We sell spares for farm gearboxes and need a needle roller cage: needle rollers held in a cage, with no rings of its own.
It carries a shaft in its housing, and repairers fit it in the field.

1. Volume: 50,000 a year.
2. Fit: the shaft is 22 mm h5 and turns in a fixed 28 mm G6 bore. Both are ground running surfaces of 58 to 64 HRC, each with a 1 mm lead-in chamfer. Flat shoulders stand 16 mm apart. The envelope must follow ISO 3030 so that the spare interchanges.
3. Duty: 4 kN steady radial load at 1,500 rpm for 1,200 hours, with 90% of units surviving. There is no thrust.
4. Shocks: 8 kN radial, with a static safety factor of at least 2.
5. Speed: up to 15,000 rpm for short spells.
6. Oil: splash from the gearbox only, at -30 to 120 °C.
7. Handling: it arrives as one unit and goes on by hand. Nothing may drop out of it, whichever way up it is held, before it is on the shaft.
8. Mass: 18 g at most, because the shaft stops and reverses often.
9. Cost: aim for 12 dollars each at the works.
10. Maker: a small bearing shop. Its press strikes only along three fixed axes and cannot turn the work between strokes. It has no line for forming and welding strip, and there is no budget for new machines.

# The design

**What a 3 mm gap has to carry**

The shaft and bore leave (28 - 22) / 2 = 3 mm, and both are hard enough to roll on. The rollers can therefore fill the whole gap: 3 mm diameter on a 25 mm pitch circle.

The duty is 1,500 × 60 × 1,200 = 108 million turns. At 4 kN that needs a dynamic rating of 4 × 108^0.3 = 16.3 kN. In an 8 kN shock the most loaded of 15 rollers takes about 5 × 8,000 / 15 = 2,670 N, allowing for running clearance.

Along the shaft, a 15.6 mm cage floats 0.4 mm between the shoulders, which is within ISO 3030. Two end walls of 0.75 mm and 0.3 mm of end play leave a roller 13.8 mm long. Less its two R0.3 edges, 13.2 mm carries load.

**How many rollers**

ISO 281 gives 1.1 × 86 × 13.2^(7/9) × 15^(3/4) × 3^(29/27) = 17.5 kN for 15 rollers. The other counts scale from that.

| Rollers | Dynamic rating | Life at 4 kN, 1,500 rpm | Verdict |
|---|---|---|---|
| 12 | 14.8 kN | 870 h | Too short |
| 14 | 16.6 kN | 1,280 h | 7% in hand on basic life, before any loss to poor oil |
| 15 | 17.5 kN | 1,520 h | Chosen |
| 18 | 20.1 kN | 2,400 h | A fifth more pockets to cut, for life nobody asked for |

The cost aim counts against 18. Fifteen rollers sit 24° apart.

**Stopping a roller from falling either way**

The cage must hold each roller from outside and from inside the pitch circle, and still weigh little.

| Cage form | Sized for this gap | Verdict |
|---|---|---|
| Solid sleeve, 23 mm bore, 27.8 mm outside | About 11.5 g, so 23 g with rollers | Over 18 g |
| Thin straight sleeve, 26.4 by 27.8 mm | Light, but lies wholly outside the pitch circle | Rollers fall inward |
| M profile rolled from strip and welded | Light, holds both ways | Needs a line the shop lacks |
| M profile cut from tube | 0.7 mm wall, about 4.5 g | Chosen |

The M profile has a land at each end, 27.8 mm outside and 26.4 mm inside. Slopes at 55° to the axis lead down to a sunken waist of 23 mm bore. The lands lie outside the pitch circle and the waist inside it, so one thin wall does both jobs. A flange at each end turns inward to a 23.3 mm bore and stiffens the ring.

**Pockets that grip and let go**

Each bar between two pockets has parallel flanks, so a pocket opens outward and is narrowest at the wall's inner edges. Those edges stand 2.9 mm apart at both lands and waist, against a 3 mm roller. This sets the bars at 2.6 mm wide on the lands and 1.9 mm at the waist.

From the pitch circle a roller can move 0.24 mm outward or 0.7 mm inward before the edges stop it. The 1 mm lead-in on the shaft is deeper than the 0.7 mm that a level roller hangs, so it lifts the rollers as the unit slides on. A roller tipped in its pocket can hang 1.2 mm at one end and must first be nudged level.

Rollers go in from the bore, past the waist, where each bar springs 0.05 mm aside. I estimate 80 N a bar and 700 MPa, still to be tested. The wider, shorter bar ends are too stiff to be the entry side.

Where the slopes cross the pitch circle, neighbouring rollers leave only 25 × sin 12° - 3 = 2.2 mm between them. The 2.6 mm bar end cannot continue through there, so the bar necks to 1.35 mm. The 0.4 mm left on each side also passes oil.

**Running on splash oil**

Oil enters through the 0.65 mm gap between flange and shaft, gathers in the channels behind the flanges and leaves past the necks, wetting the roller ends and the lands.

The lands guide the cage in the bore with 0.1 mm a side. That is less than the roller's 0.24 mm outward travel, so the cage rides on smooth lands and not on its retaining edges. In its pocket a roller has 0.08 mm a side, closest at the bar ends, which keep it parallel to the shaft.

**Keeping shocks off the roller ends**

A plain cylinder would concentrate stress at its ends. At 2,670 N a roller sinks about 3.84 × 10⁻⁵ × 2,670^0.9 / 13.2^0.8 = 0.006 mm into its track. I keep the middle 8.8 mm straight and let the radius fall by about 0.005 mm toward each edge, so the ends take load only near the worst shock.

**Cutting 750,000 pockets a year**

Piercing would be quickest, but three fixed press axes cannot reach 15 pockets, and the inward flanges would lock the ring onto a one-piece inner die that backed every pocket. The pockets are milled on an indexer instead. The parallel flanks let a cutter set parallel to a bar's mid-plane cut both of its sides.

| Piece | Material | Process | What it asks of the shape |
|---|---|---|---|
| Cage, 1 | Case-hardening steel 16MnCr5 | Turn from seamless tube in one chucking, mill pockets, tumble, carburise, grind lands, tumble, blacken, oil | Inner channels 2.3 mm wide for a grooving tool; R0.5 pocket corners; even wall |
| Roller, 15 | Bearing steel 100Cr6 | Crop from wire, square up cold, tumble, harden, grind centreless, polish, oil | Rounded edges, no undercut; middle, crown and edges ground as one outline |

The cage gets a thin case, about 0.15 mm, so that the lands resist wear while the bars keep a tough core. The rollers are tempered at 170 °C, well above the oil's 120 °C. Their ends stay as headed: with no thrust they need no grinding, which saves cost, and the end play absorbs 0.2 mm of length scatter.

Nothing is bought finished. The shop buys tube, wire and preserving oil.

**Order of assembly**

1. Wash and gauge the cage; take 15 rollers sorted within 0.002 mm, so that they share the load.
2. Set the cage in a nest.
3. Feed each roller into the bore and press it outward until it snaps past the waist.
4. Check that every roller turns, and shake the unit.
5. Spin it between a plug and a ring gauge.
6. Demagnetise, wash, oil and pack.

**Check against the brief**

| Need | Verdict |
|---|---|
| 1. 50,000 a year | To be tested: milling is estimated at 8 minutes a cage, or 6,700 machine hours a year |
| 2. Fit | Met: 0.4 mm float endwise; the cage clears the shaft by 0.5 mm and the bore by 0.1 mm a side; h5 shaft, G6 bore and h5 rollers leave 0.007 to 0.037 mm of running clearance |
| 3. 1,200 h at 4 kN | To be tested: the basic rating life is (17.5 / 4)^(10/3) = 137 million turns, 1,520 h, but a thin or dirty oil film would shorten it; the life factor for the gearbox's oil must first be worked out, and reach 1,200 / 1,520 = 0.79 |
| 4. Shocks | Met: static rating 44 × 0.88 × 15 × 13.2 × 3 = 23 kN, a factor of 23 / 8 = 2.9 against the 2 asked |
| 5. 15,000 rpm | To be tested: the cage turns at 0.44 of shaft speed, so the lands rub at 9.6 m/s |
| 6. Oil | Steels and temper suit the range; splash feed to be tested |
| 7. Handling | To be tested: the overlap is 0.1 mm as cut, but may fall to 0.04 mm at the limits after tumbling |
| 8. 18 g | Met: 11.4 g of rollers and 4.5 g of cage, about 16 g |
| 9. 12 dollars | Not costed: the 8 minutes of milling, above all, must be priced before release; served by 15 rollers, unground ends and one chucking |
| 10. Maker | To be tested: no strip line or special press is needed, but the present mills must have 6,700 hours a year free |

Three weak spots stay open. Milling is slow, and an indexing punch would suit this volume better if money for one appears. The shop must confirm its mills, indexer and hours; if they fall short, the buyer must be asked for that money. Retention depends on holding the 2.9 mm gaps within 0.02 mm; if a roller drops out at the limits, the gaps must be cut narrower, and the bars' stress and the rollers' outward travel worked out again. The crown suits the 8 kN shocks; near the full 23 kN static rating, a stress peak at the roller ends must be expected.

design.py (build123d, millimetres) builds the pieces and their assembly, and ends with product, the parts list, where each made piece names the folder of its shop programs.

FILE: design.py
"""Radial needle roller and cage assembly: one row of rollers sprung into a seamless M-profile cage."""
from math import asin, pi, radians, sin, tan

from build123d import *


# Raceways to ISO 3030: the gearbox's h5 shaft and G6 bore, each with a lead-in of 1
SHAFT_D, HOUSING_D = 22, 28

# Flat-ended needle rollers in an ISO 3096 size; the row is rated 17.5 kN dynamic (ISO 281), 23 kN static (ISO 76)
ROLLERS = 15
ROLLER_D = (HOUSING_D - SHAFT_D) / 2
ROLLER_L = 13.8
ROLLER_EDGE_R = 0.3
CROWN, CROWN_L = 0.007, 2.5  # the radius falls away toward each end and unloads the edges
ROLLER_STEEL = "bearing steel 100Cr6"

# Cage: a flange and a guide land at each end, and two slopes down to the sunken waist
CAGE_D, CAGE_W = 27.8, 15.6
FLANGE_BORE = 23.3
WAIST_BORE = 23
WALL = 0.7
LAND_W = 3.4
SLOPE_ANGLE = 55
BEND_R = 0.8
RIM_R = 0.6
BORE_EDGE_R = 0.1
ROOT_R = 0.3  # fillet behind each flange
CAGE_STEEL = "case-hardening steel 16MnCr5"

# Bars: parallel flanks, so that a pocket is narrowest at the inner edges of the lands and of the waist
SNAP = 0.1  # overlap of those edges that keeps a roller in
END_PLAY = 0.3  # the rollers' ends stay as headed, within 0.2 of their length
NECK_W, NECK_R, SHOULDER_R = 1.2, 1.2, 0.3  # relieved where the slopes pass the rollers
RELIEF_START, RELIEF_PEAK, RELIEF_END, GUIDE_END = 2.2, 4.4, 5.2, 6  # from the middle of the pocket
CORNER_R, CORNER_RELIEF = 0.5, 0.25  # the cutter's round corners, eased clear of the rollers

PITCH_R = (SHAFT_D + ROLLER_D) / 2
POCKET_W, POCKET_L = ROLLER_D - SNAP, ROLLER_L + END_PLAY
POCKET_PITCH = 360 / ROLLERS
POCKET_ANGLES = [k * POCKET_PITCH for k in range(ROLLERS)]
BAR_ANGLES = [angle + POCKET_PITCH / 2 for angle in POCKET_ANGLES]
LAND_R, FLANGE_R, WAIST_R = CAGE_D / 2, FLANGE_BORE / 2, WAIST_BORE / 2
GROOVE_R, CHANNEL_R = WAIST_R + WALL, LAND_R - WALL  # floors of the outer groove and the two inner channels
FACE_Z = CAGE_W / 2
FLANGE_Z = FACE_Z - WALL
SLOPE_TOP = FACE_Z - LAND_W
SLOPE_FOOT = SLOPE_TOP - (LAND_R - GROOVE_R) / tan(radians(SLOPE_ANGLE))
SETBACK = WALL * tan(radians(SLOPE_ANGLE / 2))  # keeps the wall even on the slopes
INNER_TOP, INNER_FOOT = SLOPE_TOP + SETBACK, SLOPE_FOOT + SETBACK
BAR_MIDDLE_W, BAR_END_W = (2 * r * sin(pi / ROLLERS - asin(POCKET_W / 2 / r)) for r in (WAIST_R, CHANNEL_R))


def half_pocket():
    """What is cut away on one side of a bar, x across the bar and y along it."""
    end = POCKET_L / 2
    with BuildSketch() as half:
        with BuildLine():
            FilletPolyline(
                (BAR_MIDDLE_W / 2, 0), (BAR_MIDDLE_W / 2, RELIEF_START), (NECK_W / 2, RELIEF_PEAK),
                (BAR_END_W / 2, RELIEF_END), (BAR_END_W / 2, GUIDE_END), (BAR_END_W / 2 - CORNER_RELIEF, end),
                (ROLLER_D, end), radius=(SHOULDER_R, NECK_R, SHOULDER_R, SHOULDER_R, CORNER_R))
            Line((ROLLER_D, end), (ROLLER_D, 0))
            mirror(about=Plane.XZ)
        make_face()
    return half.sketch


def make_cage():
    with BuildPart() as cage:
        # M profile
        with BuildSketch(Plane.XZ):
            with BuildLine():
                FilletPolyline(
                    (GROOVE_R, 0), (GROOVE_R, SLOPE_FOOT), (LAND_R, SLOPE_TOP), (LAND_R, FACE_Z),  # outside
                    (FLANGE_R, FACE_Z), (FLANGE_R, FLANGE_Z), (CHANNEL_R, FLANGE_Z),  # flange
                    (CHANNEL_R, INNER_TOP), (WAIST_R, INNER_FOOT), (WAIST_R, 0),  # inside
                    radius=(BEND_R, BEND_R, RIM_R, BORE_EDGE_R, BORE_EDGE_R, ROOT_R, BEND_R, BEND_R))
                mirror(about=Plane.XZ)
            make_face()
        revolve(axis=Axis.Z)
        # Pockets
        with BuildSketch(*[Plane.YZ.rotated((0, 0, angle)).offset(SHAFT_D / 2) for angle in BAR_ANGLES]):
            add(half_pocket())
            mirror(about=Plane.YZ)
        extrude(amount=ROLLER_D, mode=Mode.SUBTRACT)
    return cage.part


def roller_section():
    """Half of the lengthwise section: a straight middle, crowned ends and rounded edges, all tangent."""
    r, end = ROLLER_D / 2, ROLLER_L / 2
    with BuildSketch() as half:
        with BuildLine():
            middle = Line((r, 0), (r, end - CROWN_L))
            crown = TangentArc(middle @ 1, (r - CROWN, end), tangent=middle % 1)
            Polyline(crown @ 1, (0, end), (0, 0))
            mirror(about=Plane.XZ)
        make_face()
        fillet(half.vertices().group_by(Axis.X)[1], ROLLER_EDGE_R)
    return half.sketch


def make_roller():
    with BuildPart() as roller:
        with BuildSketch(Plane.XZ):
            add(roller_section())
        revolve(axis=Axis.Z)
    return roller.part


if __name__ == "__main__":
    cage, roller = make_cage(), make_roller()
    centre, axis = Vector(0, 0, LAND_R), Vector(0, 1, 0)
    lying = Location(Plane(centre, x_dir=(0, 0, 1), z_dir=axis))
    seats = {n: lying * Rot(Z=angle) * Pos(X=PITCH_R) for n, angle in enumerate(POCKET_ANGLES, 1)}
    assembly = Compound(children=[
        lying * cage,  # Cage-1
        *[seat * roller for seat in seats.values()],  # Roller
    ])

    # As the cage goes round, the rollers roll along the standing bore and turn backward in their pockets.
    cage_turn = 540
    roller_turn = -cage_turn * HOUSING_D / ROLLER_D
    guide_z = (RELIEF_END + GUIDE_END) / 2
    product = {
        "name": "Needle roller and cage assembly",
        "yearly": 50000,
        "part_of": "gearbox",
        "stands": False,
        "pieces": {
            "Cage": {"folder": "cage", "material": CAGE_STEEL, "finish": "blackened steel"},
            "Roller": {"folder": "roller", "material": ROLLER_STEEL, "finish": "polished steel"},
        },
        "bodies": {"cage": ["Cage-1"], **{f"roller {n}": [f"Roller-{n}"] for n in seats}},
        "joints": [{"name": f"roller {n}", "type": "hinge", "on": "cage", "moves": f"roller {n}",
                    "at": seat.position, "axis": axis} for n, seat in seats.items()],
        "spins": {"axis": axis, "at": centre},  # the cage runs on its lands in the gearbox's bore
        # Each roller enters the bore and snaps outward past the bars' middles, which spring 0.05 aside
        "order": [{"put": ["Cage-1"]},
                  *[{"put": [f"Roller-{n}"], "path": [centre - seat.position, -axis * CAGE_W]}
                    for n, seat in seats.items()]],
        "show": [{"move": {"spin": cage_turn, **{f"roller {n}": roller_turn for n in seats}},
                  "seconds": 6, "steady": True}],
        # The rollers of one cage are also sorted within 0.002, and each retaining gap gauged within 0.02
        # At the limits a roller floats 0.2 outward, and the lands meet the bore after 0.16: they guide the cage.
        "tolerances": {
            "Roller": {"features": [{"at": [ROLLER_D / 2, 0, 0], "size": "h5", "ra": 0.2}]},
            "Cage": {"datums": [[PITCH_R, 0, FACE_Z], [-LAND_R, 0, guide_z]], "features": [
                *[{"at": [-LAND_R, 0, z], "size": "h8", "ra": 0.8} for z in (guide_z, -guide_z)],
                *[{"at": [-CHANNEL_R, 0, z], "size": "H9", "position": 0.05} for z in (guide_z, -guide_z)],
                {"at": [-WAIST_R, 0, 0], "size": "JS9"}]},
        },
        # The speed is the shaft's; the cage turns at 0.44 of it.
        "spec": {"size": [HOUSING_D, CAGE_W, HOUSING_D], "grams": 16, "rpm": 15000, "celsius": [-30, 120]},
    }
